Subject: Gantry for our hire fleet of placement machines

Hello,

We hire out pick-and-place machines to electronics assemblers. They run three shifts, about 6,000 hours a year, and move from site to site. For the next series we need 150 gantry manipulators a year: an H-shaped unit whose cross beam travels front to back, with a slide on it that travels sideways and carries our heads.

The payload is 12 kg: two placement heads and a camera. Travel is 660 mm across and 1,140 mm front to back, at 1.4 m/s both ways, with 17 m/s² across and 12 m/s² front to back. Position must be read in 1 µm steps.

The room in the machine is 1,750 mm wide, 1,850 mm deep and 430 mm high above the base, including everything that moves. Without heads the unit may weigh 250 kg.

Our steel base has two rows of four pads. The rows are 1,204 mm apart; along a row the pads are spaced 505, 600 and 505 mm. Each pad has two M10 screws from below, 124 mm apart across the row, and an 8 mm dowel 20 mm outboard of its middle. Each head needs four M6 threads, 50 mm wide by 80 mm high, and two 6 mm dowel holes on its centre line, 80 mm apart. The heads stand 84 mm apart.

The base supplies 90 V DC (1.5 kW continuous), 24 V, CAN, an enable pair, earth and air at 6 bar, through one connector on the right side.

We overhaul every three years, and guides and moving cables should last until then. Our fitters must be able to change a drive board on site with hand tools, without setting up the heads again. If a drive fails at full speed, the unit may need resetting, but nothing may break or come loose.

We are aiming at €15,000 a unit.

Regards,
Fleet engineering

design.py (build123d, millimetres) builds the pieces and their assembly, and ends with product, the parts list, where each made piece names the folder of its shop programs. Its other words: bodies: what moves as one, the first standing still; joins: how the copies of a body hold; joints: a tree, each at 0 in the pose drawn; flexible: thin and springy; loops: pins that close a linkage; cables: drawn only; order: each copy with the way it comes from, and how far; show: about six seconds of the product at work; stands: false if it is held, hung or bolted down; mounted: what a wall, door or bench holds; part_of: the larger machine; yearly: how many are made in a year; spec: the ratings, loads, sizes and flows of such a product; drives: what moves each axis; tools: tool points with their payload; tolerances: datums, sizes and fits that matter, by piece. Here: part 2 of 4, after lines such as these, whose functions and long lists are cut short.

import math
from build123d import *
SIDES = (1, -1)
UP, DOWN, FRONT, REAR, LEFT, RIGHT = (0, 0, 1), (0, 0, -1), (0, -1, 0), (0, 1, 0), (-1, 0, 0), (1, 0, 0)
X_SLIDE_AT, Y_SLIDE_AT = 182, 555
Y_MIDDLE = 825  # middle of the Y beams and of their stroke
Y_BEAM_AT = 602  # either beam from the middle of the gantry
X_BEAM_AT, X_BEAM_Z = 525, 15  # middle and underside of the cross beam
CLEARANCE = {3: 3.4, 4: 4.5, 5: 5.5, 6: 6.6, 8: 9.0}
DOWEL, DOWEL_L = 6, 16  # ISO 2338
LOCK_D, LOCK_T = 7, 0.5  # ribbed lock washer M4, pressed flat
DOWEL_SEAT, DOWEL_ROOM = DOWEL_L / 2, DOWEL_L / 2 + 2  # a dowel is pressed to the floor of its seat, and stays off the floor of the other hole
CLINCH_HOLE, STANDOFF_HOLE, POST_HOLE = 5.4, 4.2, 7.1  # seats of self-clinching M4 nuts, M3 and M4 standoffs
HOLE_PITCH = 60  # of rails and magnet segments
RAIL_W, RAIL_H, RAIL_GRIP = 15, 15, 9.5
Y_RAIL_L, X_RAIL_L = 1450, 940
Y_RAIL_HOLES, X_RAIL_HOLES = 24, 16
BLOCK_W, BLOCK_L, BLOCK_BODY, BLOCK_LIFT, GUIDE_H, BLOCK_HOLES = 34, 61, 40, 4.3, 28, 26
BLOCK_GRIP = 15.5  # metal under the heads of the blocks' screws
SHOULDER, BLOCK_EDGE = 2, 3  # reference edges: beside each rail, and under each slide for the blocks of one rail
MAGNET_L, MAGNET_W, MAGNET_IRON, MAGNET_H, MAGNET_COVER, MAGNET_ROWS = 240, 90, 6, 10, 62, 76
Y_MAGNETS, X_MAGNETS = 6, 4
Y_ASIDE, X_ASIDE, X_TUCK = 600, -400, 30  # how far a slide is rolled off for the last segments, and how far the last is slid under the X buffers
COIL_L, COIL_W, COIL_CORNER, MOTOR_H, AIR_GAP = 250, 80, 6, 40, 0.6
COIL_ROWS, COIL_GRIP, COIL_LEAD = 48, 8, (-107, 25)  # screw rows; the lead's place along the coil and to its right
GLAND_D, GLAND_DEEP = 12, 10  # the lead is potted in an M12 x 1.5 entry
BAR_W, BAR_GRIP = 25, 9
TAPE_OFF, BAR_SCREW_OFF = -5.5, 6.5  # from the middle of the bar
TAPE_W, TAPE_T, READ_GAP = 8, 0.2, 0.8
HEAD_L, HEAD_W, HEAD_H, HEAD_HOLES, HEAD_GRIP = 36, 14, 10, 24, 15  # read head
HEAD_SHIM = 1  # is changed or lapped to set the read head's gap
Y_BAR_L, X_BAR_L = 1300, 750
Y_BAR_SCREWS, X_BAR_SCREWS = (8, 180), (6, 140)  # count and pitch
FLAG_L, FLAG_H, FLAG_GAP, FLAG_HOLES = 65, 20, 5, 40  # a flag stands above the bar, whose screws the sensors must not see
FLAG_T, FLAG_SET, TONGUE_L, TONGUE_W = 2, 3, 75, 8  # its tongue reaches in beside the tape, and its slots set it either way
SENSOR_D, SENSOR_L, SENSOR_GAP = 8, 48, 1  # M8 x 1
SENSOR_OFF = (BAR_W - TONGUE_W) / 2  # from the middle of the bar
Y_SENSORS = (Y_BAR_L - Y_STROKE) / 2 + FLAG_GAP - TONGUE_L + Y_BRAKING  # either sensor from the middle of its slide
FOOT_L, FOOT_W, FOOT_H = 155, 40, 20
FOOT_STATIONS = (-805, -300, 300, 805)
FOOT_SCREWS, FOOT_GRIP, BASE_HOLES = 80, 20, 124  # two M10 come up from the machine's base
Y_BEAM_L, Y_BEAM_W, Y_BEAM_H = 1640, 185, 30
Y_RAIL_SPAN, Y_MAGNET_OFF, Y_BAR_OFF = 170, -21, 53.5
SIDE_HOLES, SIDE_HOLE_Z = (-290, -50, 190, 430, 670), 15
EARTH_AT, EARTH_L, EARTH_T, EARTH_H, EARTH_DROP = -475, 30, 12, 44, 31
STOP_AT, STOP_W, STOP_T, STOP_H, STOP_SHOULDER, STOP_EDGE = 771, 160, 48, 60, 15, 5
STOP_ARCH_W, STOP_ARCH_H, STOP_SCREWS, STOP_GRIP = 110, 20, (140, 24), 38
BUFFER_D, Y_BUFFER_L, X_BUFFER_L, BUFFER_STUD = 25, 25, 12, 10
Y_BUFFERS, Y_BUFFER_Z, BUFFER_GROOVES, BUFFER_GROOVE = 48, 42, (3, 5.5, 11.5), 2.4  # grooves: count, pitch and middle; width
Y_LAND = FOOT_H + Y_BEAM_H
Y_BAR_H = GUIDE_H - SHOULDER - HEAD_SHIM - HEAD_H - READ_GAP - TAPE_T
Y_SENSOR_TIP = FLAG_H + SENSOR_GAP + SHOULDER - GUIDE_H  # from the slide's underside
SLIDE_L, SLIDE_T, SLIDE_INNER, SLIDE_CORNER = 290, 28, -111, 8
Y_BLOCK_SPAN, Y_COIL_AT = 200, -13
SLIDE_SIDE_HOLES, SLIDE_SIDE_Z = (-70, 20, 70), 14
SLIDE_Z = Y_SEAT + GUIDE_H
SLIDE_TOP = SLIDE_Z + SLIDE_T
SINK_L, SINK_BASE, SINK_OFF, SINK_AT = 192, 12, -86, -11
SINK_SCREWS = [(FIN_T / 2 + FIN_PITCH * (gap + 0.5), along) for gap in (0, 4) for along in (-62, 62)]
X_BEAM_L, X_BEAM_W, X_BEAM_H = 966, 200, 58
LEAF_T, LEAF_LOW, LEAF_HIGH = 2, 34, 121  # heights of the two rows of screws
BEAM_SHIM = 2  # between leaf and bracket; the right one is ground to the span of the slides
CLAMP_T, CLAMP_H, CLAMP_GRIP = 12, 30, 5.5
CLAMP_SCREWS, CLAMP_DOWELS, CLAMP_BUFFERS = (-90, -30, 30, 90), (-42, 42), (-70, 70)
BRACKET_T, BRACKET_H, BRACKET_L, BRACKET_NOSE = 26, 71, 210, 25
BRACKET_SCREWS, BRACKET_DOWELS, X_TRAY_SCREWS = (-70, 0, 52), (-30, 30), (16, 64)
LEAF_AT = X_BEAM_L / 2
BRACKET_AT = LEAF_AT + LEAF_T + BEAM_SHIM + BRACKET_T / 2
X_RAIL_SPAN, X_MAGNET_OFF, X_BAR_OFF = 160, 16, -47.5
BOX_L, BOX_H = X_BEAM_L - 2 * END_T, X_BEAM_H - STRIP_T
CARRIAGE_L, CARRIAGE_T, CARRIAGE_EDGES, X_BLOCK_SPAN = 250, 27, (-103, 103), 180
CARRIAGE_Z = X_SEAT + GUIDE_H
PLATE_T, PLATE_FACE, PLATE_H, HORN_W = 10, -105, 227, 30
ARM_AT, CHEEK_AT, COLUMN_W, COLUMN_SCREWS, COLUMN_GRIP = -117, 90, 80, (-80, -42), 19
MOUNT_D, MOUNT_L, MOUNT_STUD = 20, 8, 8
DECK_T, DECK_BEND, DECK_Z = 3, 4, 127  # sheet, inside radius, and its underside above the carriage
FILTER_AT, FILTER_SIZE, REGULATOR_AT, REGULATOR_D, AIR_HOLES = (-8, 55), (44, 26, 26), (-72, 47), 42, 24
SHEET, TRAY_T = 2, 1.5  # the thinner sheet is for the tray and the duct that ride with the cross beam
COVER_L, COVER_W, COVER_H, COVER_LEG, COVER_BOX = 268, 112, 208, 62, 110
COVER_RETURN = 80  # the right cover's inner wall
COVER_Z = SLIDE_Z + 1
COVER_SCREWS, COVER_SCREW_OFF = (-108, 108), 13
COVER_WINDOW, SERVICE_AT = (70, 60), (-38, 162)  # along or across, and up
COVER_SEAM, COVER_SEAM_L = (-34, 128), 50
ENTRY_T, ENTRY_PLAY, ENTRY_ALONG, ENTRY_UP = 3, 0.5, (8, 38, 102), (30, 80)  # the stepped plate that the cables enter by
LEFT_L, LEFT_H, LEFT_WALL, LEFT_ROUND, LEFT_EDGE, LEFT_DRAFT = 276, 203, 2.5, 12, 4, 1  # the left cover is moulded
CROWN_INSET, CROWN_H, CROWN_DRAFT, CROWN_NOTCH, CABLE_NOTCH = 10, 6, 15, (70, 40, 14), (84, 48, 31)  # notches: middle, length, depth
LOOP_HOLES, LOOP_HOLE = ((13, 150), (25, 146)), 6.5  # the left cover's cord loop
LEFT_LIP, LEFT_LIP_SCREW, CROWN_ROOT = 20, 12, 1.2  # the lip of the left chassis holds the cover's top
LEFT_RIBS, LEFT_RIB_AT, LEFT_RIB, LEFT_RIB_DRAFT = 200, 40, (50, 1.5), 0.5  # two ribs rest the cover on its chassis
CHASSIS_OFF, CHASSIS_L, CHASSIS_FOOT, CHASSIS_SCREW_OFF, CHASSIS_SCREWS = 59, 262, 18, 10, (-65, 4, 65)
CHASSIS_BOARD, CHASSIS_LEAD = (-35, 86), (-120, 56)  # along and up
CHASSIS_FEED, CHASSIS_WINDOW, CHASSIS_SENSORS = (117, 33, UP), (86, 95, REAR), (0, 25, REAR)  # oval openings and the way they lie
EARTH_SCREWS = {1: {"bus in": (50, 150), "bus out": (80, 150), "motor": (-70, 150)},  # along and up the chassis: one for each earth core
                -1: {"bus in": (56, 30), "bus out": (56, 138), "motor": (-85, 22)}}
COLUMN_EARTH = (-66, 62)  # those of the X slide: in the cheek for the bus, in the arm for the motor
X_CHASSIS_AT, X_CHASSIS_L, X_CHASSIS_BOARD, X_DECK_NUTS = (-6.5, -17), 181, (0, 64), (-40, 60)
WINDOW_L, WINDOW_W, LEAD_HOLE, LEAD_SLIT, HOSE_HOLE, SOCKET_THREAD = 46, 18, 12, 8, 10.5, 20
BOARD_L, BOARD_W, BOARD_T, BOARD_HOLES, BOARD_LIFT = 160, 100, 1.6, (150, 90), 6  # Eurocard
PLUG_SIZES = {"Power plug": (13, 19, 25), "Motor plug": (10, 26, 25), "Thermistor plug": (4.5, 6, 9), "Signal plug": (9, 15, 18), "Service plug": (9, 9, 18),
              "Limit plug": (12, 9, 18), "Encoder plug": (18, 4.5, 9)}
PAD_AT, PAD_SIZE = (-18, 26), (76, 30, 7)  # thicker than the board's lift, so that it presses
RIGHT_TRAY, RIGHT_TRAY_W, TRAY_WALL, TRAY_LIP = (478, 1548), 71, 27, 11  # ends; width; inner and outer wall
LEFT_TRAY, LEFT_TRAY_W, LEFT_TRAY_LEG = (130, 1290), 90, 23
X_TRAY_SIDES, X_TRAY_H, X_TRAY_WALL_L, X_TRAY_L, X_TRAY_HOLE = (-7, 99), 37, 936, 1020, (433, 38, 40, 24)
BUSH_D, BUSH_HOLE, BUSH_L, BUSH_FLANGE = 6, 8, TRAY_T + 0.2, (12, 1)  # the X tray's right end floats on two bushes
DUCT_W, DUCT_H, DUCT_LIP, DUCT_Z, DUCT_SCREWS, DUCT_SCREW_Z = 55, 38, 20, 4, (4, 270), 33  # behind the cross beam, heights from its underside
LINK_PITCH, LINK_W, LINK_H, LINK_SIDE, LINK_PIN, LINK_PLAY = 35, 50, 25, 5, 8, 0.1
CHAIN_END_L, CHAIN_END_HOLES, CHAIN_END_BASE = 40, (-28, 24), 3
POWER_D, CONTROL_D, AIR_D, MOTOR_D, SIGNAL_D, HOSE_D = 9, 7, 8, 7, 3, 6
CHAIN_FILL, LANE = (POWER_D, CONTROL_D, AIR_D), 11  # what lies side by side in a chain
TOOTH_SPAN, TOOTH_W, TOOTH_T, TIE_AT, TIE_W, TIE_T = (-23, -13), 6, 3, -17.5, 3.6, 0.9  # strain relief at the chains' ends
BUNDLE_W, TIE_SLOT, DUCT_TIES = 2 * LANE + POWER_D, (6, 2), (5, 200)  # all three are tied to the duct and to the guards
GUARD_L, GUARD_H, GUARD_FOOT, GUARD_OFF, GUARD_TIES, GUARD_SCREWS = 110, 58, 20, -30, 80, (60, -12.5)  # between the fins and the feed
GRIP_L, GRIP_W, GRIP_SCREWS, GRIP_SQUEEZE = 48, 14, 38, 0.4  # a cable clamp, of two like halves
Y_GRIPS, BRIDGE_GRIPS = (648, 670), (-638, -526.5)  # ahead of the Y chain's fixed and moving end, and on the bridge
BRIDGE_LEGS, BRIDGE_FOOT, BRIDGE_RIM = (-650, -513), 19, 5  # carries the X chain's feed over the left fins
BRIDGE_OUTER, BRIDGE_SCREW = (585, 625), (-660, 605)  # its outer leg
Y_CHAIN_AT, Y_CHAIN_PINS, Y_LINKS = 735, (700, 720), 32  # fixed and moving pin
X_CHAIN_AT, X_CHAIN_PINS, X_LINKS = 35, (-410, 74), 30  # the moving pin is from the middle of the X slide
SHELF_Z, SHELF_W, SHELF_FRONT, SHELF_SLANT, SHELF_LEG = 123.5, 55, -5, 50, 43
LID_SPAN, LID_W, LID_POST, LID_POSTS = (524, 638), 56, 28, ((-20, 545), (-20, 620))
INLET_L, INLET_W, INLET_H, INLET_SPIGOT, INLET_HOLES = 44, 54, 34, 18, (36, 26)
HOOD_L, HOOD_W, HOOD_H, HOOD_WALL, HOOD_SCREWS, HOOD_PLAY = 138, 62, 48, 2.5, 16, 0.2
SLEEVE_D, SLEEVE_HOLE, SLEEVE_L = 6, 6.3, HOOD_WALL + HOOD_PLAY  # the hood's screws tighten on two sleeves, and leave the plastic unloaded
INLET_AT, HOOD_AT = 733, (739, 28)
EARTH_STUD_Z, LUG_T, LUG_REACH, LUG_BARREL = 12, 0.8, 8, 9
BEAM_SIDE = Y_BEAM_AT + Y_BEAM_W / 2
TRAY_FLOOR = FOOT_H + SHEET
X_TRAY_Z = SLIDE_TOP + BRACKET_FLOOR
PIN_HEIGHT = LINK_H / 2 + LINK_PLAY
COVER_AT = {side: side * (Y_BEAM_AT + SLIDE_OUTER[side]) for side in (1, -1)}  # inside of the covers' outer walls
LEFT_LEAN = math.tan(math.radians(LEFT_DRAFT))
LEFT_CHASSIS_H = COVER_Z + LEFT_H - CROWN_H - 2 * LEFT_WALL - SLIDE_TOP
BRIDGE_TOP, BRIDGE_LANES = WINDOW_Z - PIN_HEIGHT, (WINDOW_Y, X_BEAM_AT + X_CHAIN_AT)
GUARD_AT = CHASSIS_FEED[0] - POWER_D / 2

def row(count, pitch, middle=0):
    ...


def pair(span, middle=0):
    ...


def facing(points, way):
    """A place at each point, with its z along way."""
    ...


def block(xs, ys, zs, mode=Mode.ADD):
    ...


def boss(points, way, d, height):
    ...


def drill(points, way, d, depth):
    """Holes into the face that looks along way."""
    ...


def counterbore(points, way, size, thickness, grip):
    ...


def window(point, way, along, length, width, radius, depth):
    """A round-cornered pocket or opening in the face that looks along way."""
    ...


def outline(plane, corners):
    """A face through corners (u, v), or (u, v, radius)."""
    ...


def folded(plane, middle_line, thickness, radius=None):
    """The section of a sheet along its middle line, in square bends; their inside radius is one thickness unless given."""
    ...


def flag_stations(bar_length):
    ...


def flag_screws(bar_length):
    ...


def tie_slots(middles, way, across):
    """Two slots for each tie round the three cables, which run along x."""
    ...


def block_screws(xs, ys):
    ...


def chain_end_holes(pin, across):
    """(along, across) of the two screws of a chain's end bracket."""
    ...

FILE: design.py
def entry_outline(play):
    front, step, rear = (y + play * way for y, way in zip(ENTRY_ALONG, (-1, -1, 1)))
    low, high = (z + play for z in ENTRY_UP)
    return outline(Plane.YZ, [(front, 0), (rear, 0), (rear, high, 4 + play), (step, high, 4 + play), (step, low, 4 - play), (front, low, 4 + play)])


def make_entry_plate():
    """Stays on the slide with the cables and the chain's bracket when the right cover is lifted off."""
    with BuildPart() as plate:
        extrude(entry_outline(0), amount=ENTRY_T, dir=RIGHT)
        drill([(ENTRY_T, y, SLIDE_Z + SLIDE_SIDE_Z - COVER_Z) for y in SLIDE_SIDE_HOLES[1:]], RIGHT, CLEARANCE[4], ENTRY_T)
        window((ENTRY_T, *COVER_WINDOW), RIGHT, REAR, WINDOW_L, WINDOW_W, WINDOW_W / 2, ENTRY_T)
    return plate.part


def make_right_cover():
    """Folded from one blank. Its origin is the inside of its outer wall, at the lower edge."""
    mid, bend, seam = SHEET / 2, 2 * SHEET, 0.5
    inner, top, sill, half = SHEET - COVER_W, COVER_H, COVER_H - COVER_BOX, COVER_L / 2
    start = SHEET - bend  # where the bends off the outer wall end
    end_wall = [(start, 0), (start, top - SHEET - seam), (inner + SHEET + seam, top - SHEET - seam, SHEET), (inner + SHEET + seam, sill),
                (SHEET - COVER_LEG, sill, 3), (SHEET - COVER_LEG, 0, 2)]
    with BuildPart() as cover:
        extrude(folded(Plane.XZ, [(mid, 0), (mid, top - mid), (start - 1, top - mid)], SHEET), amount=half - bend, both=True)
        extrude(folded(Plane.XZ, [(start, top - mid), (inner + mid, top - mid), (inner + mid, top - COVER_RETURN)], SHEET), amount=half, both=True)
        extrude(folded(Plane.XY, [(start - 1, mid - half), (mid, mid - half), (mid, half - mid), (start - 1, half - mid)], SHEET), amount=top - bend, dir=UP)
        for end in SIDES:
            extrude(outline(Plane.XZ.offset(-end * half), end_wall), amount=SHEET, dir=(0, -end, 0))
            block((start - bend, SHEET), (end * (half - 2 * bend), end * half), (top - 2 * bend, top), Mode.SUBTRACT)  # corner relief
        drill([(-COVER_SCREW_OFF, y, top) for y in COVER_SCREWS], UP, CLEARANCE[4], SHEET)
        drill([(SHEET, SLIDE_SIDE_HOLES[0], SLIDE_Z + SLIDE_SIDE_Z - COVER_Z)], RIGHT, CLEARANCE[4], SHEET)
        extrude(entry_outline(ENTRY_PLAY), amount=SHEET, dir=RIGHT, mode=Mode.SUBTRACT)
        drill([(SERVICE_AT[0], -half, SERVICE_AT[1])], FRONT, SOCKET_THREAD + 0.4, SHEET)
        window((COVER_SEAM[0], -half, COVER_SEAM[1]), FRONT, RIGHT, COVER_SEAM_L, SHEET, SHEET / 2, SHEET)
    return cover.part


def left_cover_body(inset):
    """Round-edged, with a raised crown. Its origin is at its lower edge, in the plane of the slide's side, whose top edge its wall touches."""
    middle = COVER_W / 2 - LEFT_WALL - (SLIDE_TOP - COVER_Z) * LEFT_LEAN
    shoulder, crown = LEFT_H - CROWN_H - inset, CROWN_INSET + inset
    with BuildPart() as body:
        with BuildSketch(Plane((middle, 0, 0))):
            RectangleRounded(COVER_W - 2 * inset, LEFT_L - 2 * inset, LEFT_ROUND - inset)
        extrude(amount=shoulder, taper=LEFT_DRAFT)
        fillet(body.edges().group_by(Axis.Z)[-1], LEFT_EDGE - inset)
        x, y, (at, length, depth) = COVER_W / 2 - crown, LEFT_L / 2 - crown, CROWN_NOTCH
        round_, hollow, (near, far) = LEFT_ROUND - LEFT_EDGE - inset, LEFT_EDGE + inset, pair(length + 2 * inset, at)
        plan = [(x, -y, round_), (x, y, round_), (-x, y, round_), (-x, far, round_), (depth - x, far, hollow), (depth - x, near, hollow), (-x, near, round_), (-x, -y, round_)]
        extrude(outline(Plane((middle, 0, shoulder)), plan), amount=CROWN_H, taper=CROWN_DRAFT)
        fillet(body.edges().group_by(Axis.Z)[-1], LEFT_EDGE - inset)
        ledge = body.faces().filter_by(Plane.XY).sort_by(Axis.Z)[1]
        fillet(ledge.inner_wires()[0].edges(), CROWN_ROOT)
    return body.part


def left_cover_moulding():
    sill, leg, (at, length, depth) = COVER_H - COVER_BOX, COVER_LEG - LEFT_WALL, CABLE_NOTCH
    seat = SLIDE_TOP + LEFT_CHASSIS_H - COVER_Z
    with BuildPart() as cover:
        add(left_cover_body(0))
        add(left_cover_body(LEFT_WALL), mode=Mode.SUBTRACT)
        with BuildSketch(Plane((LEFT_RIB_AT, 0, seat))):
            with GridLocations(0, LEFT_RIBS, 1, 2):
                SlotOverall(*LEFT_RIB)
        extrude(amount=LEFT_H - LEFT_WALL / 2 - seat, taper=-LEFT_RIB_DRAFT)
        extrude(outline(Plane.XZ, [(leg - 2, 0), (COVER_W, 0), (COVER_W, sill), (leg, sill, 4)]), amount=LEFT_L, both=True, mode=Mode.SUBTRACT)
        (near, far), top = pair(length, at), sill + depth
        extrude(outline(Plane.YZ.offset(COVER_W), [(near - 2, sill), (far + 2, sill), (far, top, 8), (near, top, 8)]), amount=-LEFT_ROUND, mode=Mode.SUBTRACT)
    return cover.part


def left_cover_screws():
    """(along, up) of the screws into the slide, and of those into the chassis."""
    return [(y, SLIDE_Z + SLIDE_SIDE_Z - COVER_Z) for y in SLIDE_SIDE_HOLES], [(y, SLIDE_TOP + LEFT_CHASSIS_H - LEFT_LIP_SCREW - COVER_Z) for y in COVER_SCREWS]


def make_left_cover():
    with BuildPart() as cover:
        add(left_cover_moulding())
        drill([(-2 * LEFT_WALL, y, z) for screws in left_cover_screws() for y, z in screws], LEFT, CLEARANCE[4], 4 * LEFT_WALL)
        drill([(x, -LEFT_L / 2, z) for x, z in LOOP_HOLES], FRONT, LOOP_HOLE, 3 * LEFT_WALL)
    return cover.part


# ================================================================ trays and inlet
def inlet_holes():
    """From the middle of the inlet's front edge."""
    return [(x, y) for x in pair(INLET_HOLES[0]) for y in pair(INLET_HOLES[1], INLET_L / 2)]


def y_chain_nuts(end, across):
    """(across, along) of the nuts for an end of the Y chain and for its cable clamp. end: 0 fixed, 1 moving."""
    return [(x, y) for y, x in chain_end_holes(Y_CHAIN_PINS[end], across)] + [(x, Y_GRIPS[end]) for x in pair(GRIP_SCREWS, across)]


def make_right_tray():
    """x is from the beam's side, y is the gantry's."""
    mid, lane = SHEET / 2, Y_CHAIN_AT - BEAM_SIDE
    with BuildPart() as tray:
        extrude(folded(Plane.XZ.offset(-RIGHT_TRAY[0]), [(mid, TRAY_WALL), (mid, mid), (RIGHT_TRAY_W - mid, mid), (RIGHT_TRAY_W - mid, TRAY_LIP)], SHEET),
                amount=RIGHT_TRAY[1] - RIGHT_TRAY[0], dir=REAR)
        drill([(0, Y_MIDDLE + y, SIDE_HOLE_Z) for y in SIDE_HOLES], LEFT, CLEARANCE[4], SHEET)
        drill([(x, y, SHEET) for x, y in y_chain_nuts(0, lane)], UP, CLINCH_HOLE, SHEET)
        drill([(INLET_AT - BEAM_SIDE + x, y, SHEET) for x, y in LID_POSTS], UP, POST_HOLE, SHEET)
        drill([(INLET_AT - BEAM_SIDE + x, RIGHT_TRAY[0] + y, SHEET) for x, y in inlet_holes()], UP, CLEARANCE[4], SHEET)
    return tray.part


def make_left_tray():
    mid = SHEET / 2
    with BuildPart() as tray:
        extrude(folded(Plane.XZ.offset(-LEFT_TRAY[0]), [(-mid, TRAY_WALL - LEFT_TRAY_LEG), (-mid, TRAY_WALL - mid), (-LEFT_TRAY_W, TRAY_WALL - mid)], SHEET),
                amount=LEFT_TRAY[1] - LEFT_TRAY[0], dir=REAR)
        drill([(0, Y_MIDDLE - y, SIDE_HOLE_Z) for y in SIDE_HOLES], RIGHT, CLEARANCE[4], SHEET)
    return tray.part


def make_x_tray():
    """Spans between the beam brackets, fast on the left one and floating on the right, so that the leaf springs stay free."""
    mid, (front, rear) = TRAY_T / 2, X_TRAY_SIDES
    with BuildPart() as tray:
        extrude(folded(Plane.YZ, [(front + mid, X_TRAY_H), (front + mid, mid), (rear - mid, mid), (rear - mid, X_TRAY_H)], TRAY_T), amount=X_TRAY_WALL_L / 2, both=True)
        with BuildSketch(Plane((0, (front + rear) / 2, 0))):
            RectangleRounded(X_TRAY_L, rear - front - 8 * TRAY_T, 4)
        extrude(amount=TRAY_T)
        drill([(-BRACKET_AT, y, TRAY_T) for y in X_TRAY_SCREWS], UP, CLEARANCE[4], TRAY_T)
        drill([(BRACKET_AT, y, TRAY_T) for y in X_TRAY_SCREWS], UP, BUSH_HOLE, TRAY_T)
        drill([(x, y, TRAY_T) for x, y in chain_end_holes(X_CHAIN_PINS[0], X_CHAIN_AT)], UP, CLINCH_HOLE, TRAY_T)
        window((*X_TRAY_HOLE[:2], TRAY_T), UP, RIGHT, *X_TRAY_HOLE[2:], 2, TRAY_T)
    return tray.part


def make_cable_duct():
    """Takes the feed of the left controller along the back of the cross beam."""
    mid = TRAY_T / 2
    with BuildPart() as duct:
        extrude(folded(Plane.YZ, [(mid, DUCT_H), (mid, mid), (DUCT_W - mid, mid), (DUCT_W - mid, DUCT_LIP)], TRAY_T), amount=BOX_L / 2, both=True)
        drill([(x, 0, DUCT_SCREW_Z - DUCT_Z) for x in row(*DUCT_SCREWS)], FRONT, CLEARANCE[4], TRAY_T)
        tie_slots([(x, DUCT_W / 2, TRAY_T) for x in row(*DUCT_TIES)], UP, REAR)
    return duct.part


def make_cable_guard():
    """Stands behind a heat sink; the feed is tied to its back, where its origin lies."""
    mid = TRAY_T / 2
    with BuildPart() as guard:
        extrude(folded(Plane.YZ, [(-GUARD_FOOT, mid), (-mid, mid), (-mid, GUARD_H)], TRAY_T), amount=GUARD_L / 2, both=True)
        drill([(x, GUARD_SCREWS[1], TRAY_T) for x in pair(GUARD_SCREWS[0])], UP, CLEARANCE[4], TRAY_T)
        tie_slots([(x, 0, CHASSIS_FEED[1]) for x in pair(GUARD_TIES)], REAR, UP)
    return guard.part


def bridge_nuts():
    return [(x, y) for x, lane in zip(BRIDGE_GRIPS, BRIDGE_LANES) for y in pair(GRIP_SCREWS, lane)]


def make_cable_bridge():
    """Spans the left heat sink, from the slide to the screws of the X tray; x and y are the gantry's."""
    mid, bend, (outer, inner) = SHEET / 2, 3 * SHEET, BRIDGE_LEGS
    front, rear = BRIDGE_LANES[1] - GRIP_L / 2 - BRIDGE_RIM, BRIDGE_LANES[0] + GRIP_L / 2 + BRIDGE_RIM
    inner_span = (front, X_BEAM_AT + X_TRAY_SCREWS[1] + 2 * BRIDGE_RIM)
    left, right, slant = outer + bend, inner - bend, 2 * GRIP_W
    plan = [(left, BRIDGE_OUTER[0]), (left + slant, BRIDGE_OUTER[0]), (right - slant, front), (right, front), (right, inner_span[1]), (left + 2 * slant, rear, 8), (left, rear, 3)]
    with BuildPart() as bridge:
        extrude(outline(Plane.XY.offset(BRIDGE_TOP), plan), amount=SHEET, dir=DOWN)
        for x, way, span, floor in ((outer, -1, BRIDGE_OUTER, SLIDE_TOP), (inner, 1, inner_span, X_TRAY_Z + TRAY_T)):
            line = [(x - way * bend, BRIDGE_TOP - mid), (x, BRIDGE_TOP - mid), (x, floor + mid), (x + way * BRIDGE_FOOT, floor + mid)]
            extrude(folded(Plane.XZ.offset(-span[0]), line, SHEET), amount=span[1] - span[0], dir=REAR)
        drill([(x, y, BRIDGE_TOP) for x, y in bridge_nuts()], UP, CLINCH_HOLE, SHEET)
        drill([(*BRIDGE_SCREW, SLIDE_TOP + SHEET)], UP, CLEARANCE[4], SHEET)
        drill([(-BRACKET_AT, X_BEAM_AT + y, X_TRAY_Z + TRAY_T + SHEET) for y in X_TRAY_SCREWS], UP, CLEARANCE[4], SHEET)
    return bridge.part


def make_cable_clamp():
    """One half; the three cables run along x through its origin."""
    with BuildPart() as clamp:
        block(pair(GRIP_W), pair(GRIP_L), (-PIN_HEIGHT, 0))
        for d, y in zip(CHAIN_FILL, row(len(CHAIN_FILL), LANE)):
            drill([(GRIP_W / 2, y, 0)], RIGHT, d - GRIP_SQUEEZE, GRIP_W)
        drill([(0, y, 0) for y in pair(GRIP_SCREWS)], UP, CLEARANCE[4], PIN_HEIGHT)
    return clamp.part


def make_duct_lid():
    x, z = (LID_W - SHEET) / 2, LID_POST - SHEET / 2
    with BuildPart() as lid:
        extrude(folded(Plane.XZ.offset(-LID_SPAN[0]), [(-x, 0), (-x, z), (x, z), (x, 0)], SHEET), amount=LID_SPAN[1] - LID_SPAN[0], dir=REAR)
        drill([(u, v, LID_POST) for u, v in LID_POSTS], UP, CLEARANCE[4], SHEET)
    return lid.part


def make_chain_bracket():
    """Its origin is on the entry plate's outer face, at the height of the shelf and the middle of the slide."""
    mid, bend, rear = SHEET / 2, 2 * SHEET, Y_CHAIN_PINS[1] - Y_SLIDE_AT
    with BuildPart() as bracket:
        extrude(folded(Plane.XZ.offset(-SHELF_FRONT), [(mid, -SHELF_LEG), (mid, -mid), (3 * bend, -mid)], SHEET), amount=rear - SHELF_FRONT, dir=REAR)
        extrude(outline(Plane.XY, [(3 * bend, SHELF_FRONT), (SHELF_W, SHELF_FRONT + SHELF_SLANT, 5), (SHELF_W, rear, 3), (3 * bend, rear)]), amount=SHEET, dir=DOWN)
        drill([(0, y, SLIDE_Z + SLIDE_SIDE_Z - SHELF_Z) for y in SLIDE_SIDE_HOLES[1:]], LEFT, CLEARANCE[4], SHEET)
        drill([(x, y - Y_SLIDE_AT, 0) for x, y in y_chain_nuts(1, Y_CHAIN_AT - COVER_AT[1] - ENTRY_T)], UP, CLINCH_HOLE, SHEET)
    return bracket.part


def make_inlet_hood():
    """Guards the inlet's contacts until the machine's plug takes its place."""
    with BuildPart() as hood:
        for inset, mode in ((0, Mode.ADD), (HOOD_WALL, Mode.SUBTRACT)):
            width, height = HOOD_W - 2 * inset, HOOD_H - 2 * inset
            with BuildPart(mode=mode) as body:
                with BuildSketch():
                    with Locations((0, HOOD_W / 2 - HOOD_L)):
                        SlotCenterPoint((0, HOOD_L), (0, 0), width)
                extrude(amount=height / 2, both=True)
                fillet(body.edges().filter_by(Plane.XY), 18 - inset)
        block(pair(HOOD_W), (0, 2 * HOOD_L), pair(HOOD_H), Mode.SUBTRACT)
        drill([(x, -INLET_SPIGOT / 2, HOOD_H / 2) for x in pair(HOOD_SCREWS)], UP, SLEEVE_HOLE, HOOD_WALL)
    return hood.part


# ================================================================ bought pieces
def rail(length, holes):
    with BuildPart() as profile:
        block(pair(length), pair(RAIL_W), (0, RAIL_H))
        for side in SIDES:
            block(pair(length), (side * (RAIL_W / 2 - 2), side * RAIL_W), (6, 10), Mode.SUBTRACT)
        counterbore([(x, 0, RAIL_H) for x in row(holes, HOLE_PITCH)], UP, 4, RAIL_H, RAIL_GRIP)
    return profile.part


def make_y_rail():
    return rail(Y_RAIL_L, Y_RAIL_HOLES)


def make_x_rail():
    return rail(X_RAIL_L, X_RAIL_HOLES)


def make_guide_block():
    play = 0.04
    with BuildPart() as runner:
        block(pair(BLOCK_BODY), pair(BLOCK_W), (BLOCK_LIFT, GUIDE_H))
        block(pair(BLOCK_L), pair(BLOCK_W - 1), (BLOCK_LIFT, GUIDE_H - 1))  # end caps with wipers
        block(pair(BLOCK_L), pair(RAIL_W + 2 * play), (0, RAIL_H + play), Mode.SUBTRACT)
        for side in SIDES:
            block(pair(BLOCK_L), (side * (RAIL_W / 2 - 2 + play), side * (RAIL_W / 2 + 1)), (6 + play, 10 - play))
            boss([(side * BLOCK_L / 2, 0, 21)], (side, 0, 0), 5, 2)  # grease ports
        drill([(x, y, GUIDE_H) for x, y in block_screws([0], [0])], UP, 4, 6)
    return runner.part


def make_magnet_segment():
    length = MAGNET_L - 0.2
    with BuildPart() as segment:
        block(pair(length), pair(MAGNET_W), (0, MAGNET_IRON))
        block(pair(length), pair(MAGNET_COVER), (0, MAGNET_H))
        drill([(x, y, MAGNET_IRON) for x in row(4, HOLE_PITCH) for y in pair(MAGNET_ROWS)], UP, CLEARANCE[5], MAGNET_IRON)
    return segment.part


COIL_HOLES = [(x, y) for x in row(4, HOLE_PITCH) for y in pair(COIL_ROWS)]
COIL_ENTRY = (COIL_LEAD[0], -COIL_LEAD[1])


def make_motor_coil():
    with BuildPart() as coil:
        block(pair(COIL_L), pair(COIL_W), (MAGNET_H + AIR_GAP - MOTOR_H, 0))
        fillet(coil.edges().filter_by(Axis.Z), COIL_CORNER)
        drill([(x, y, 0) for x, y in COIL_HOLES], UP, 5, 10)
        drill([(*COIL_ENTRY, 0)], UP, GLAND_D, GLAND_DEEP)
    return coil.part


def tape(length):
    with BuildPart() as scale:
        block(pair(length - 10), pair(TAPE_W), (0, TAPE_T))
    return scale.part


def make_y_scale_tape():
    return tape(Y_BAR_L)


def make_x_scale_tape():
    return tape(X_BAR_L)


def make_read_head():
    with BuildPart() as head:
        block(pair(HEAD_L), pair(HEAD_W), (-HEAD_H, 0))
        drill([(x, 0, 0) for x in pair(HEAD_HOLES)], UP, 3, 5.5)
    return head.part


def make_limit_sensor():
    with BuildPart() as sensor:
        boss([(0, 0, 0)], UP, SENSOR_D, SENSOR_L)
    return sensor.part


def buffer(length):
    with BuildPart() as bumper:
        boss([(0, 0, 0)], UP, BUFFER_D, length)
        fillet(bumper.edges().group_by(Axis.Z)[-1], 4)
        drill([(0, 0, length)], UP, 10, 4)
        boss([(0, 0, 0)], DOWN, 6, BUFFER_STUD)
    return bumper.part


def make_y_buffer():
    with BuildPart() as bumper:
        add(buffer(Y_BUFFER_L))
        with BuildSketch(Plane.XZ):
            with Locations(*[(BUFFER_D / 2, z) for z in row(*BUFFER_GROOVES)]):
                SlotOverall(2 * BUFFER_GROOVE, BUFFER_GROOVE)
        revolve(axis=Axis.Z, mode=Mode.SUBTRACT)
    return bumper.part


def make_x_buffer():
    return buffer(X_BUFFER_L)


def make_rubber_mount():
    with BuildPart() as mount:
        boss([(0, 0, 0)], UP, MOUNT_D, MOUNT_L)
        boss([(0, 0, -MOUNT_STUD)], UP, 6, MOUNT_L + 2 * MOUNT_STUD)
    return mount.part


def chain_plates(at, outer):
    """Thins the side plates round the pivot at x = at: the outer halves stay and get bores, or the inner ones, with pins."""
    inside, split = LINK_W / 2 - LINK_SIDE, (LINK_W - LINK_SIDE) / 2
    for side in SIDES:
        near, far = (inside, split + 0.15) if outer else (split - 0.15, LINK_W / 2)
        drill([(at, side * far, 0)], (0, side, 0), LINK_H + 2.6, far - near)
        block(pair(LINK_H / 2 + 1, at), (side * near, side * far), pair(LINK_H), Mode.SUBTRACT)
        if outer:
            drill([(at, side * LINK_W / 2, 0)], (0, side, 0), LINK_PIN + 0.3, LINK_SIDE)
        else:
            boss([(at, side * near, 0)], (0, side, 0), LINK_PIN, far - near)


def side_plates(start, end):
    for side in SIDES:
        with BuildSketch(Plane.XZ.offset(-side * LINK_W / 2)) as plate:
            with Locations(((start + end) / 2, 0)):
                SlotCenterToCenter(end - start, LINK_H)
        extrude(plate.sketch, amount=LINK_SIDE, dir=(0, -side, 0))


def make_chain_link():
    """Runs along x from its bores to its pins, and bends toward +z."""
    with BuildPart() as link:
        side_plates(0, LINK_PITCH)
        chain_plates(0, True)
        chain_plates(LINK_PITCH, False)
        block(pair(26, LINK_PITCH / 2), pair(LINK_W - 2 * LINK_SIDE), (-LINK_H / 2, 2 - LINK_H / 2))
        block(pair(16, LINK_PITCH / 2), pair(LINK_W - 2 * LINK_SIDE), (LINK_H / 2 - 2, LINK_H / 2))
    return link.part


def chain_end(outer):
    with BuildPart() as end:
        side_plates(LINK_H / 2 - CHAIN_END_L, 0)
        chain_plates(0, outer)
        block((-CHAIN_END_L, -16), pair(LINK_W), (-PIN_HEIGHT, CHAIN_END_BASE - PIN_HEIGHT))
        drill([(x, y, CHAIN_END_BASE - PIN_HEIGHT) for x, y in chain_end_holes(0, 0)], UP, CLEARANCE[4], CHAIN_END_BASE)
        block(pair(3, TOOTH_SPAN[0] + 1.5), pair(2 * LANE + TOOTH_W), (-PIN_HEIGHT, -POWER_D / 2))
        for y in row(len(CHAIN_FILL), LANE):  # a tooth for each cable's tie
            block(TOOTH_SPAN, pair(TOOTH_W, y), (-POWER_D / 2 - TOOTH_T, -POWER_D / 2))
    return end.part


def make_fixed_chain_end():
    return chain_end(False)


def make_moving_chain_end():
    return chain_end(True)


def make_cable_tie(d):
    """Drawn tight round a cable that runs along x, and round the tooth under it."""
    under = -POWER_D / 2 - TOOTH_T
    with BuildPart() as tie:
        for grow, mode in ((TIE_T, Mode.ADD), (0, Mode.SUBTRACT)):
            with BuildSketch(Plane.YZ) as loop:
                Circle(d / 2 + grow)
                Polygon((-d / 2 - grow, 0), (-TOOTH_W / 2 - grow, under - grow), (TOOTH_W / 2 + grow, under - grow), (d / 2 + grow, 0), align=None)
            extrude(loop.sketch, amount=TIE_W / 2, both=True, mode=mode)
        block(pair(TIE_W + 1), pair(4), (d / 2, d / 2 + 3.5))  # lock
    return tie.part


def make_bundle_tie():
    """Drawn tight round three cables that run along x, and through two slots of the sheet under them."""
    with BuildPart() as tie:
        for grow, mode in ((TIE_T, Mode.ADD), (0, Mode.SUBTRACT)):
            half, low, high, round_ = BUNDLE_W / 2 + grow, -TRAY_T - grow, POWER_D + grow, AIR_D / 2 + grow
            extrude(outline(Plane.YZ, [(-half, low), (half, low), (half, high, round_), (-half, high, round_)]), amount=TIE_W / 2, both=True, mode=mode)
        block(pair(TIE_W + 1), pair(4), (POWER_D, POWER_D + 3.5))  # lock
    return tie.part


def make_tray_bush():
    with BuildPart() as bush:
        boss([(0, 0, 0)], UP, BUSH_D, BUSH_L)
        boss([(0, 0, BUSH_L)], UP, *BUSH_FLANGE)
        drill([(0, 0, 0)], DOWN, 4.3, BUSH_L + BUSH_FLANGE[1])
    return bush.part

def make_ring_terminal():
    with BuildPart() as lug:
        boss([(0, 0, 0)], UP, 8, LUG_T)
        block((0, LUG_REACH), pair(5), (0, LUG_T))
        boss([(LUG_REACH, 0, 0)], UP, 5.5, LUG_BARREL)
        drill([(0, 0, LUG_T)], UP, 4.3, LUG_T)
    return lug.part


def make_plug(piece):
    """A keyed header with its latching plug."""
    size = PLUG_SIZES[piece]
    with BuildPart() as body:
        block(pair(size[0]), pair(size[1]), (0, size[2]))
        block((0, size[0] / 2 + 1.5), pair(4), (size[2] / 3, 2 * size[2] / 3))
    return body.part


def make_gap_pad():
    with BuildPart() as pad:
        block(pair(PAD_SIZE[0]), pair(PAD_SIZE[1]), (-BOARD_LIFT, PAD_SIZE[2] - BOARD_LIFT))
    return pad.part


def grommet(length, width, wall):
    with BuildPart() as ring:
        for grow, mode in ((4, Mode.ADD), (-3.5, Mode.SUBTRACT)):
            with BuildSketch():
                SlotOverall(length + grow, width + grow) if length > width else Circle((width + grow) / 2)
            extrude(amount=wall / 2 + 1.5, both=True, mode=mode)
        with BuildSketch():
            Rectangle(2 * length, 2 * width)
            SlotOverall(length, width, mode=Mode.SUBTRACT) if length > width else Circle(width / 2, mode=Mode.SUBTRACT)
        extrude(amount=wall / 2, both=True, mode=Mode.SUBTRACT)
    return ring.part


def make_oval_grommet():
    return grommet(WINDOW_L, WINDOW_W, SHEET)


def make_plate_grommet():
    return grommet(WINDOW_L, WINDOW_W, DECK_T)


def make_round_grommet():
    with BuildPart() as ring:
        add(grommet(LEAD_HOLE, LEAD_HOLE, SHEET))
        block((0, LEAD_HOLE), pair(0.2), pair(LEAD_HOLE), Mode.SUBTRACT)  # slit
    return ring.part


def make_cord_grommet():
    return grommet(LOOP_HOLE, LOOP_HOLE, LEFT_WALL)


def make_hose_grommet():
    with BuildPart() as bush:
        boss([(0, 0, -PLATE_T / 2)], UP, HOSE_HOLE, PLATE_T)
        boss([(0, 0, PLATE_T / 2)], UP, HOSE_HOLE + 4, 1.5)
        boss([(0, 0, -PLATE_T / 2)], DOWN, HOSE_HOLE + 0.8, 1.5)  # barb
        drill([(0, 0, PLATE_T)], UP, 6.5, 2 * PLATE_T)
    return bush.part


def hexagon(across, start, height):
    with BuildSketch(Plane.XY.offset(start)) as face:
        RegularPolygon(across / 2, 6, major_radius=False)
    return face.sketch, height


def make_cable_gland():
    with BuildPart() as gland:
        extrude(*hexagon(15, 0, 3.5))
        boss([(0, 0, -8)], UP, GLAND_D, 30)
        boss([(0, 0, 5.5)], UP, 16.7, 12)
        drill([(0, 0, 22)], UP, 7.2, 30)
    return gland.part


def make_round_socket():
    with BuildPart() as socket:
        boss([(0, 0, 0)], UP, 34, 4)
        boss([(0, 0, 0)], UP, 28, 16)
        boss([(0, 0, 0)], DOWN, SOCKET_THREAD, 14)
        drill([(0, 0, 16)], UP, 21, 10)
        boss([(6 * math.cos(k * math.pi / 4), 6 * math.sin(k * math.pi / 4), 6) for k in range(8)], UP, 1.5, 7)
    return socket.part


INLET_SPIGOT_TOP = HOOD_AT[1] - TRAY_FLOOR + HOOD_H / 2 - HOOD_WALL - HOOD_PLAY


def make_inlet():
    """Power, control and air in one housing; its origin is the middle of its front lower edge."""
    across, inside = HOOD_AT[0] - INLET_AT, 2 * (HOOD_WALL + HOOD_PLAY)
    with BuildPart() as inlet:
        block(pair(INLET_W), (0, INLET_L), (0, INLET_H))
        fillet(inlet.edges().filter_by(Axis.Y).group_by(Axis.Z)[-1], 6)
        with BuildSketch(Plane((across, 0, HOOD_AT[1] - TRAY_FLOOR), x_dir=RIGHT, z_dir=FRONT)):
            RectangleRounded(HOOD_W - inside, HOOD_H - inside, 16)
        extrude(amount=INLET_SPIGOT)
        drill([(across + x, -INLET_SPIGOT, z) for x in row(4, 11) for z in (-4, 7)], FRONT, 6, 12)
        drill([(x, y, 0) for x, y in inlet_holes()], DOWN, 4, 9)
        drill([(x, -INLET_SPIGOT / 2, INLET_SPIGOT_TOP) for x in pair(HOOD_SCREWS, across)], UP, 4, 8)
    return inlet.part


def make_air_filter():
    with BuildPart() as body:
        block(pair(FILTER_SIZE[0]), pair(FILTER_SIZE[1]), (0, FILTER_SIZE[2]))
        fillet(body.edges().filter_by(Axis.X).group_by(Axis.Z)[-1], 8)
        drill([(x, 0, 0) for x in pair(AIR_HOLES)], DOWN, 4, 9)
    return body.part


def make_air_regulator():
    with BuildPart() as body:
        boss([(0, 0, 0)], UP, REGULATOR_D, 26)
        boss([(0, 0, 26)], UP, REGULATOR_D - 8, 10)
        fillet(body.edges().group_by(Axis.Z)[-1], 3)
        drill([(x, 0, 0) for x in pair(AIR_HOLES)], DOWN, 4, 9)
    return body.part


CAP_HEADS, BUTTON_HEADS = {3: (5.5, 2.5), 4: (7, 3), 5: (8.5, 4), 6: (10, 5), 8: (13, 6)}, {3: (5.7, 1.65, 2), 4: (7.6, 2.2, 2.5), 5: (9.5, 2.75, 3)}


def make_cap_screw(size, length):
    """ISO 4762."""
    head, key = CAP_HEADS[size]
    with BuildPart() as screw:
        boss([(0, 0, 0)], UP, head, size)
        boss([(0, 0, 0)], DOWN, size, length)
        extrude(*hexagon(key, 0.45 * size, size), mode=Mode.SUBTRACT)
    return screw.part


def make_button_screw(size, length):
    """ISO 7380."""
    head, height, key = BUTTON_HEADS[size]
    with BuildPart() as screw:
        Cone(head / 2, 0.7 * key, height, align=(Align.CENTER, Align.CENTER, Align.MIN))
        boss([(0, 0, 0)], UP, head, 0.3 * height)
        boss([(0, 0, 0)], DOWN, size, length)
        extrude(*hexagon(key, 0.4 * height, height), mode=Mode.SUBTRACT)
    return screw.part


def make_dowel(d):
    with BuildPart() as pin:
        boss([(0, 0, 0)], UP, d, DOWEL_L)
        chamfer(pin.edges().filter_by(GeomType.CIRCLE), d / 10)
    return pin.part


def make_thin_nut(size, across, height):
    with BuildPart() as nut:
        extrude(*hexagon(across, 0, height))
        drill([(0, 0, height)], UP, size, height)
    return nut.part


def make_washer(d, height):
    """A washer or sleeve for M4."""
    with BuildPart() as washer:
        boss([(0, 0, 0)], UP, d, height)
        drill([(0, 0, height)], UP, 4.3, height)
    return washer.part


def make_clinch_nut():
    with BuildPart() as nut:
        boss([(0, 0, 0)], UP, 7.9, 2)
        boss([(0, 0, 0)], DOWN, CLINCH_HOLE, 0.9)
        drill([(0, 0, 2)], UP, 4, 2.9)
    return nut.part


def make_standoff(size, d, length):
    with BuildPart() as post:
        boss([(0, 0, 0)], UP, d, length)
        drill([(0, 0, length)], UP, size, length)
    return post.part


# ================================================================ places, in the order of assembly
PLACES, JOINS = {}, []


def fit(piece, places, way=UP, travel=400, join=None):
    """Adds copies of a piece, and gives the step that puts them in. join: (the copy that holds them, how)."""
    taken = PLACES.setdefault(piece, [])
    names = [f"{piece}-{len(taken) + k + 1}" for k in range(len(places))]
    taken += places
    if join:
        JOINS.extend([name, *join] for name in names)
    return {"put": names, "from": list(way), "travel": travel}


def insert(piece, points, way=UP, at=Location(), travel=60, join=None):
    """Round pieces that go in along their own axes; points and way are in the frame at."""
    places = [at * place for place in facing(points, way)]
    return fit(piece, places, [round(v, 6) + 0.0 for v in places[0].z_axis.direction], travel, join)


def locked(screw, points, way=UP, at=Location(), travel=60):
    """Screws that clamp too little metal to stay tight by their own stretch, each on a lock washer; points lie on the work."""
    heads = [Vector(point) + Vector(way) * LOCK_T for point in points]
    return [insert("Lock washer", points, way, at, travel), insert(screw, heads, way, at, travel)]


def group(name, steps, way=UP, travel=400, path=None):
    return [{"group": name, "steps": steps}, {"put": [f"@{name}"], **({"path": path} if path else {"from": list(way), "travel": travel})}]


def copies_in(steps):
    return [name for step in steps for name in (copies_in(step["steps"]) if "group" in step else step["put"]) if name[0] != "@"]


def last(piece):
    return f"{piece}-{len(PLACES[piece])}"


def frame_of(origin, x_dir, z_dir):
    return Plane(origin, x_dir=x_dir, z_dir=z_dir).location


def aside(steps, slide, shift):
    """These steps are done while what the steps of slide put in is rolled away by shift."""
    return [{**step, "aside": dict.fromkeys(copies_in(slide), list(shift))} for step in steps]


def track(at, axis, rail_span, holes, seat):
    """The rails of one axis; at has its x along the axis and its origin on the land."""
    return [fit(f"{axis} rail", [at * Pos(0, y, seat) for y in pair(rail_span)]),
            insert("Screw M4x16", [(x, y, seat + RAIL_GRIP) for y in pair(rail_span) for x in row(holes, HOLE_PITCH)], at=at)]


def magnet_steps(at, count, half, tuck=0):
    """One half of a track, whose middle is at. A coil pulls with 2 kN, so its slide goes on over the bare half, and is rolled onto the other for the rest.
    The outermost segment is laid first; where something overhangs it, it is slid along x by tuck."""
    middles = row(count // 2, MAGNET_L, half * count * MAGNET_L / 4)[::-half]
    segments = [fit("Magnet segment", [at * Pos(x, 0, 0)]) for x in middles]
    if tuck:
        segments[0] = {"put": segments[0]["put"], "path": [[-half * tuck, 0, 0], [0, 0, 400]]}
    return [*segments,
            insert("Button screw M5x12", [(x, y, MAGNET_IRON) for middle in middles for x in row(4, HOLE_PITCH, middle) for y in pair(MAGNET_ROWS)], at=at)]


def scale_steps(bar, axis, screws, height):
    return [fit(f"{axis} scale bar", [bar]),
            insert("Screw M4x16", [(x, BAR_SCREW_OFF, BAR_GRIP) for x in row(*screws)], at=bar),
            fit(f"{axis} scale tape", [bar * Pos(0, TAPE_OFF, height)], join=(last(f"{axis} scale bar"), "glue"))]


def flag_steps(bar, length):
    near, far = (bar * Pos(x, 0, 0) for x in flag_stations(length))
    return [fit("Flag block", [near, far]),
            fit("Limit flag", [near * Pos(0, 0, FLAG_H) * Rot(0, 180, 0), far * Pos(0, 0, FLAG_H - FLAG_T)]),
            insert("Button screw M4x30", [(x, TAPE_OFF, FLAG_H) for x in flag_screws(length)], at=bar)]


def clamp_cables(at):
    """Two halves are drawn together on the cables, which run along the x of at."""
    return [fit("Cable clamp", [at], UP, 40), fit("Cable clamp", [at * Rot(0, 180, 0)], UP, 40),
            insert("Button screw M4x30", [(0, y, PIN_HEIGHT) for y in pair(GRIP_SCREWS)], at=at)]


def tie_bundle(places, holder):
    return {"put": fit("Bundle tie", places, join=(holder, "tie"))["put"], "in_place": "tied"}


BEAMS = {side: Pos(side * Y_BEAM_AT, Y_MIDDLE, FOOT_H) * Rot(0, 0, 90 - 90 * side) for side in SIDES}
SLIDES = {side: Pos(side * Y_BEAM_AT, Y_SLIDE_AT, SLIDE_Z) for side in SIDES}
CROSS_BEAM, CARRIAGE = Pos(0, X_BEAM_AT, X_BEAM_Z), Pos(X_SLIDE_AT, X_BEAM_AT, CARRIAGE_Z)
ON_CARRIAGE, DECK = CARRIAGE * Pos(0, 0, CARRIAGE_T), CARRIAGE * Pos(0, 0, CARRIAGE_T + DECK_Z)
CHASSIS = {side: Pos(COVER_AT[side] - side * CHASSIS_OFF, Y_SLIDE_AT, SLIDE_TOP) for side in SIDES}
X_CHASSIS = ON_CARRIAGE * Pos(*X_CHASSIS_AT, 0) * Rot(0, 0, -90)
BOARD_OFF = SHEET / 2 + BOARD_LIFT
BOARDS = {**{side: CHASSIS[side] * frame_of((side * BOARD_OFF, *CHASSIS_BOARD), REAR, (side, 0, 0)) for side in SIDES},
          0: X_CHASSIS * frame_of((BOARD_OFF, *X_CHASSIS_BOARD), REAR, RIGHT)}
EARTH_LUG = frame_of((BEAM_SIDE + EARTH_T / 2, Y_MIDDLE + EARTH_AT + EARTH_L / 2, FOOT_H + SIDE_HOLE_Z + EARTH_STUD_Z - EARTH_DROP), UP, REAR)
EARTH_LUGS = {**{(side, name): CHASSIS[side] * frame_of((side * SHEET / 2, *spot), REAR, (side, 0, 0)) for side in SIDES for name, spot in EARTH_SCREWS[side].items()},
              (0, "bus in"): ON_CARRIAGE * frame_of((CHEEK_AT - PLATE_T / 2, *COLUMN_EARTH), FRONT, LEFT),
              (0, "motor"): ON_CARRIAGE * frame_of((ARM_AT + PLATE_T / 2, *COLUMN_EARTH), FRONT, RIGHT)}
Y_TRACKS = {side: Pos(side * (Y_BEAM_AT + Y_MAGNET_OFF), Y_MIDDLE, Y_LAND) * Rot(0, 0, 90) for side in SIDES}
X_TRACK, X_BAR = (CROSS_BEAM * Pos(0, off, X_BEAM_H) for off in (X_MAGNET_OFF, X_BAR_OFF))
Y_PIN_Z, X_PIN_Z = TRAY_FLOOR + PIN_HEIGHT, X_TRAY_Z + TRAY_T + PIN_HEIGHT
Y_CLAMPS = [Pos(Y_CHAIN_AT, y, floor + PIN_HEIGHT) * Rot(0, 0, -90) for y, floor in zip(Y_GRIPS, (TRAY_FLOOR, SHELF_Z))]
GUARDS = [SLIDES[side] * Pos(side * GUARD_OFF, GUARD_AT, SLIDE_T) for side in SIDES]
DUCT = CROSS_BEAM * Pos(0, X_BEAM_W / 2, DUCT_Z)
BRACKET_FACES = {side: frame_of((side * (BRACKET_AT - BRACKET_T / 2), X_BEAM_AT, LEAF_HIGH), REAR, (-side, 0, 0)) for side in SIDES}
HAND = {1: "Right", -1: "Left"}


def y_beam_steps(side):
    at, steps = BEAMS[side], []
    bar = at * Pos(Y_BAR_OFF, 0, Y_BEAM_H) * Rot(0, 0, -90)
    for y in FOOT_STATIONS:
        steps += [fit("Foot", [at * Pos(0, y, -FOOT_H)]), insert("Dowel", [(0, y, -DOWEL_SEAT)], at=at, join=(last("Foot"), "press"))]
    return steps + [fit("Y beam", [at]),
                    insert("Screw M8x35", [(x, y, FOOT_GRIP) for x in pair(FOOT_SCREWS) for y in FOOT_STATIONS], at=at),
                    *track(at * Pos(0, 0, Y_BEAM_H) * Rot(0, 0, 90), "Y", Y_RAIL_SPAN, Y_RAIL_HOLES, -SHOULDER),
                    *scale_steps(bar, "Y", Y_BAR_SCREWS, Y_BAR_H), *flag_steps(bar, Y_BAR_L), *magnet_steps(Y_TRACKS[side], Y_MAGNETS, 1)]


def stop_steps(side):
    steps = []
    for turn in (0, 180):
        at = BEAMS[side] * Rot(0, 0, turn) * Pos(0, -STOP_AT, Y_BEAM_H)
        steps += [fit("Stop block", [at]),
                  insert("Screw M6x50", [(x, y, STOP_GRIP) for x in pair(STOP_SCREWS[0]) for y in pair(STOP_SCREWS[1])], at=at, travel=90),
                  insert("Y buffer", [(x, STOP_T / 2, Y_BUFFER_Z) for x in pair(Y_BUFFERS)], REAR, at, 30)]
    return steps


def tray_steps():
    right, left, floor = Pos(BEAM_SIDE, 0, FOOT_H), Pos(-BEAM_SIDE, 0, FOOT_H), Pos(0, 0, TRAY_FLOOR)
    earth = frame_of((BEAM_SIDE, Y_MIDDLE + EARTH_AT, FOOT_H + SIDE_HOLE_Z), REAR, RIGHT)
    spigot = floor * Pos(HOOD_AT[0], RIGHT_TRAY[0] - INLET_SPIGOT / 2, INLET_SPIGOT_TOP)
    tray = [fit("Right tray", [right]),
            insert("Clinch nut", [(x, y, FOOT_H) for x, y in y_chain_nuts(0, Y_CHAIN_AT)], DOWN, join=("Right tray-1", "press")),
            insert("Lid post", [(INLET_AT + x, y, FOOT_H) for x, y in LID_POSTS], join=("Right tray-1", "press")),
            fit("Inlet", [floor * Pos(INLET_AT, RIGHT_TRAY[0], 0)]),
            *locked("Button screw M4x10", [(INLET_AT + x, RIGHT_TRAY[0] + y, FOOT_H) for x, y in inlet_holes()], DOWN)]
    return [fit("Earth block", [earth], RIGHT, 60),
            insert("Screw M6x16", [(0, 0, CLAMP_GRIP)], at=earth),
            fit("Ring terminal", [EARTH_LUG], REAR, 30),
            *locked("Button screw M4x8", [(0, 0, LUG_T)], at=EARTH_LUG),
            *group("right tray", tray, RIGHT, 100),
            *locked("Button screw M4x8", [(SHEET, Y_MIDDLE + y, SIDE_HOLE_Z) for y in SIDE_HOLES], RIGHT, right, 90),
            fit("Left tray", [left], LEFT, 100),
            *locked("Button screw M4x8", [(-SHEET, Y_MIDDLE - y, SIDE_HOLE_Z) for y in SIDE_HOLES], LEFT, left, 110),
            *clamp_cables(Y_CLAMPS[0]),
            fit("Duct lid", [floor * Pos(INLET_AT, 0, 0)]),
            *locked("Button screw M4x8", [(INLET_AT + x, y, LID_POST) for x, y in LID_POSTS], at=floor),
            fit("Inlet hood", [Pos(HOOD_AT[0], RIGHT_TRAY[0], HOOD_AT[1])], FRONT, 60),
            insert("Hood sleeve", [(x, 0, 0) for x in pair(HOOD_SCREWS)], at=spigot),
            *locked("Button screw M4x10", [(x, 0, SLEEVE_L) for x in pair(HOOD_SCREWS)], at=spigot)]


def under_slide(at, coil, head, roof, shim="Head shim", gland=False):
    """Coil and read head go under a slide on the bench, their plugs through its windows; coil and head are their places at its underside."""
    top = at * coil * Pos(0, 0, roof)
    steps = [fit("Motor coil", [top], DOWN, 60)]
    if gland:
        steps = group(last("Motor coil").lower(), [*steps, insert("Cable gland", [(*COIL_ENTRY, 0)], at=top)], DOWN, 60)
    return [*steps,
            insert("Screw M5x16", [(x, y, COIL_GRIP) for x, y in COIL_HOLES], at=top),
            fit(shim, [at * head], DOWN, 60),
            fit("Read head", [at * head * Pos(0, 0, -HEAD_SHIM)], DOWN, 60),
            insert("Screw M3x20", [(x, 0, HEAD_GRIP) for x in pair(HEAD_HOLES)], at=at * head)]


def limit_steps(at, points, tip, top):
    """A sensor is screwed in until its gap is right, and locked by its nut."""
    return [insert("Limit sensor", [(x, y, tip) for x, y in points], at=at), insert("Sensor nut", [(x, y, top) for x, y in points], at=at)]


def y_slide_steps(side):
    """The steps of a slide, and those of the magnets that are laid after it."""
    at, name, turn = SLIDES[side], f"{HAND[side]} slide", Rot(0, 0, 90)
    beam, bracket = X_BEAM_AT - Y_SLIDE_AT, side * (BRACKET_AT - Y_BEAM_AT)
    coil, head = Pos(side * Y_MAGNET_OFF, Y_COIL_AT, 0) * turn, Pos(side * (Y_BAR_OFF + TAPE_OFF), 0, 0) * Rot(0, 0, 90 * side)
    bench = [fit(name, [at]),
             *under_slide(at, coil, head, MOTOR_H + SHOULDER - GUIDE_H, "Head shim" if side > 0 else "Long head shim", gland=True),
             insert("Dowel", [(bracket, beam + y, SLIDE_T - DOWEL_SEAT) for y in BRACKET_DOWELS], at=at, join=(f"{name}-1", "press"))]
    slide = [fit("Guide block", [at * Pos(x, y, -GUIDE_H) * turn for x in pair(Y_RAIL_SPAN) for y in pair(Y_BLOCK_SPAN)], FRONT, 750),
             *group(name.lower(), bench),
             insert("Screw M4x20", [(x, y, BLOCK_GRIP) for x, y in block_screws(pair(Y_RAIL_SPAN), pair(Y_BLOCK_SPAN))], at=at)]
    return slide, aside(magnet_steps(Y_TRACKS[side], Y_MAGNETS, -1), slide, (0, Y_ASIDE, 0))


def sink_steps(side, guard):
    at = SLIDES[side]
    sink = at * Pos(side * SINK_OFF, SINK_AT, SLIDE_T) * Rot(0, 0, 90 - 90 * side)
    return [*limit_steps(at, [(side * (Y_BAR_OFF + SENSOR_OFF), y) for y in pair(2 * Y_SENSORS)], Y_SENSOR_TIP, SLIDE_T),
            fit("Heat sink", [sink]),
            insert("Screw M4x20", [(x, y, SINK_BASE) for x, y in SINK_SCREWS], at=sink, travel=100),
            fit("Cable guard", [guard]),
            *locked("Button screw M4x8", [(x, GUARD_SCREWS[1], TRAY_T) for x in pair(GUARD_SCREWS[0])], at=guard, travel=100)]


def leaf_steps(side, k):
    """A leaf spring goes on the dowels of the beam's end, and its bracket on the leaf; a bar and four screws hold each edge."""
    out, low = (side, 0, 0), frame_of((side * LEAF_AT, X_BEAM_AT, LEAF_LOW), REAR, (side, 0, 0))
    dowels = lambda face, holder: insert("Dowel", [(x, 0, -DOWEL_SEAT) for x in CLAMP_DOWELS], at=face, travel=30, join=(f"{holder}-{k}", "press"))
    clamp = lambda face, stack: [fit("Clamp bar", [face * Pos(0, 0, stack)], list(face.z_axis.direction), 30),
                                 insert("Screw M6x20", [(x, 0, stack + CLAMP_GRIP) for x in CLAMP_SCREWS], at=face, travel=35)]
    high = BRACKET_FACES[side]
    return [dowels(low, "Beam end"),
            fit("Leaf spring", [frame_of((side * (LEAF_AT + LEAF_T / 2) - LEAF_T / 2, X_BEAM_AT, (LEAF_LOW + LEAF_HIGH) / 2), REAR, RIGHT)], out, 30),
            *clamp(low, LEAF_T),
            *group(f"{HAND[side].lower()} bracket", [fit("Beam bracket", [Pos(side * BRACKET_AT, X_BEAM_AT, SLIDE_TOP)]), dowels(high, "Beam bracket"),
                                                     fit("Beam shim", [high], (-side, 0, 0), 30)], out, 30),
            *clamp(high, BEAM_SHIM + LEAF_T)]
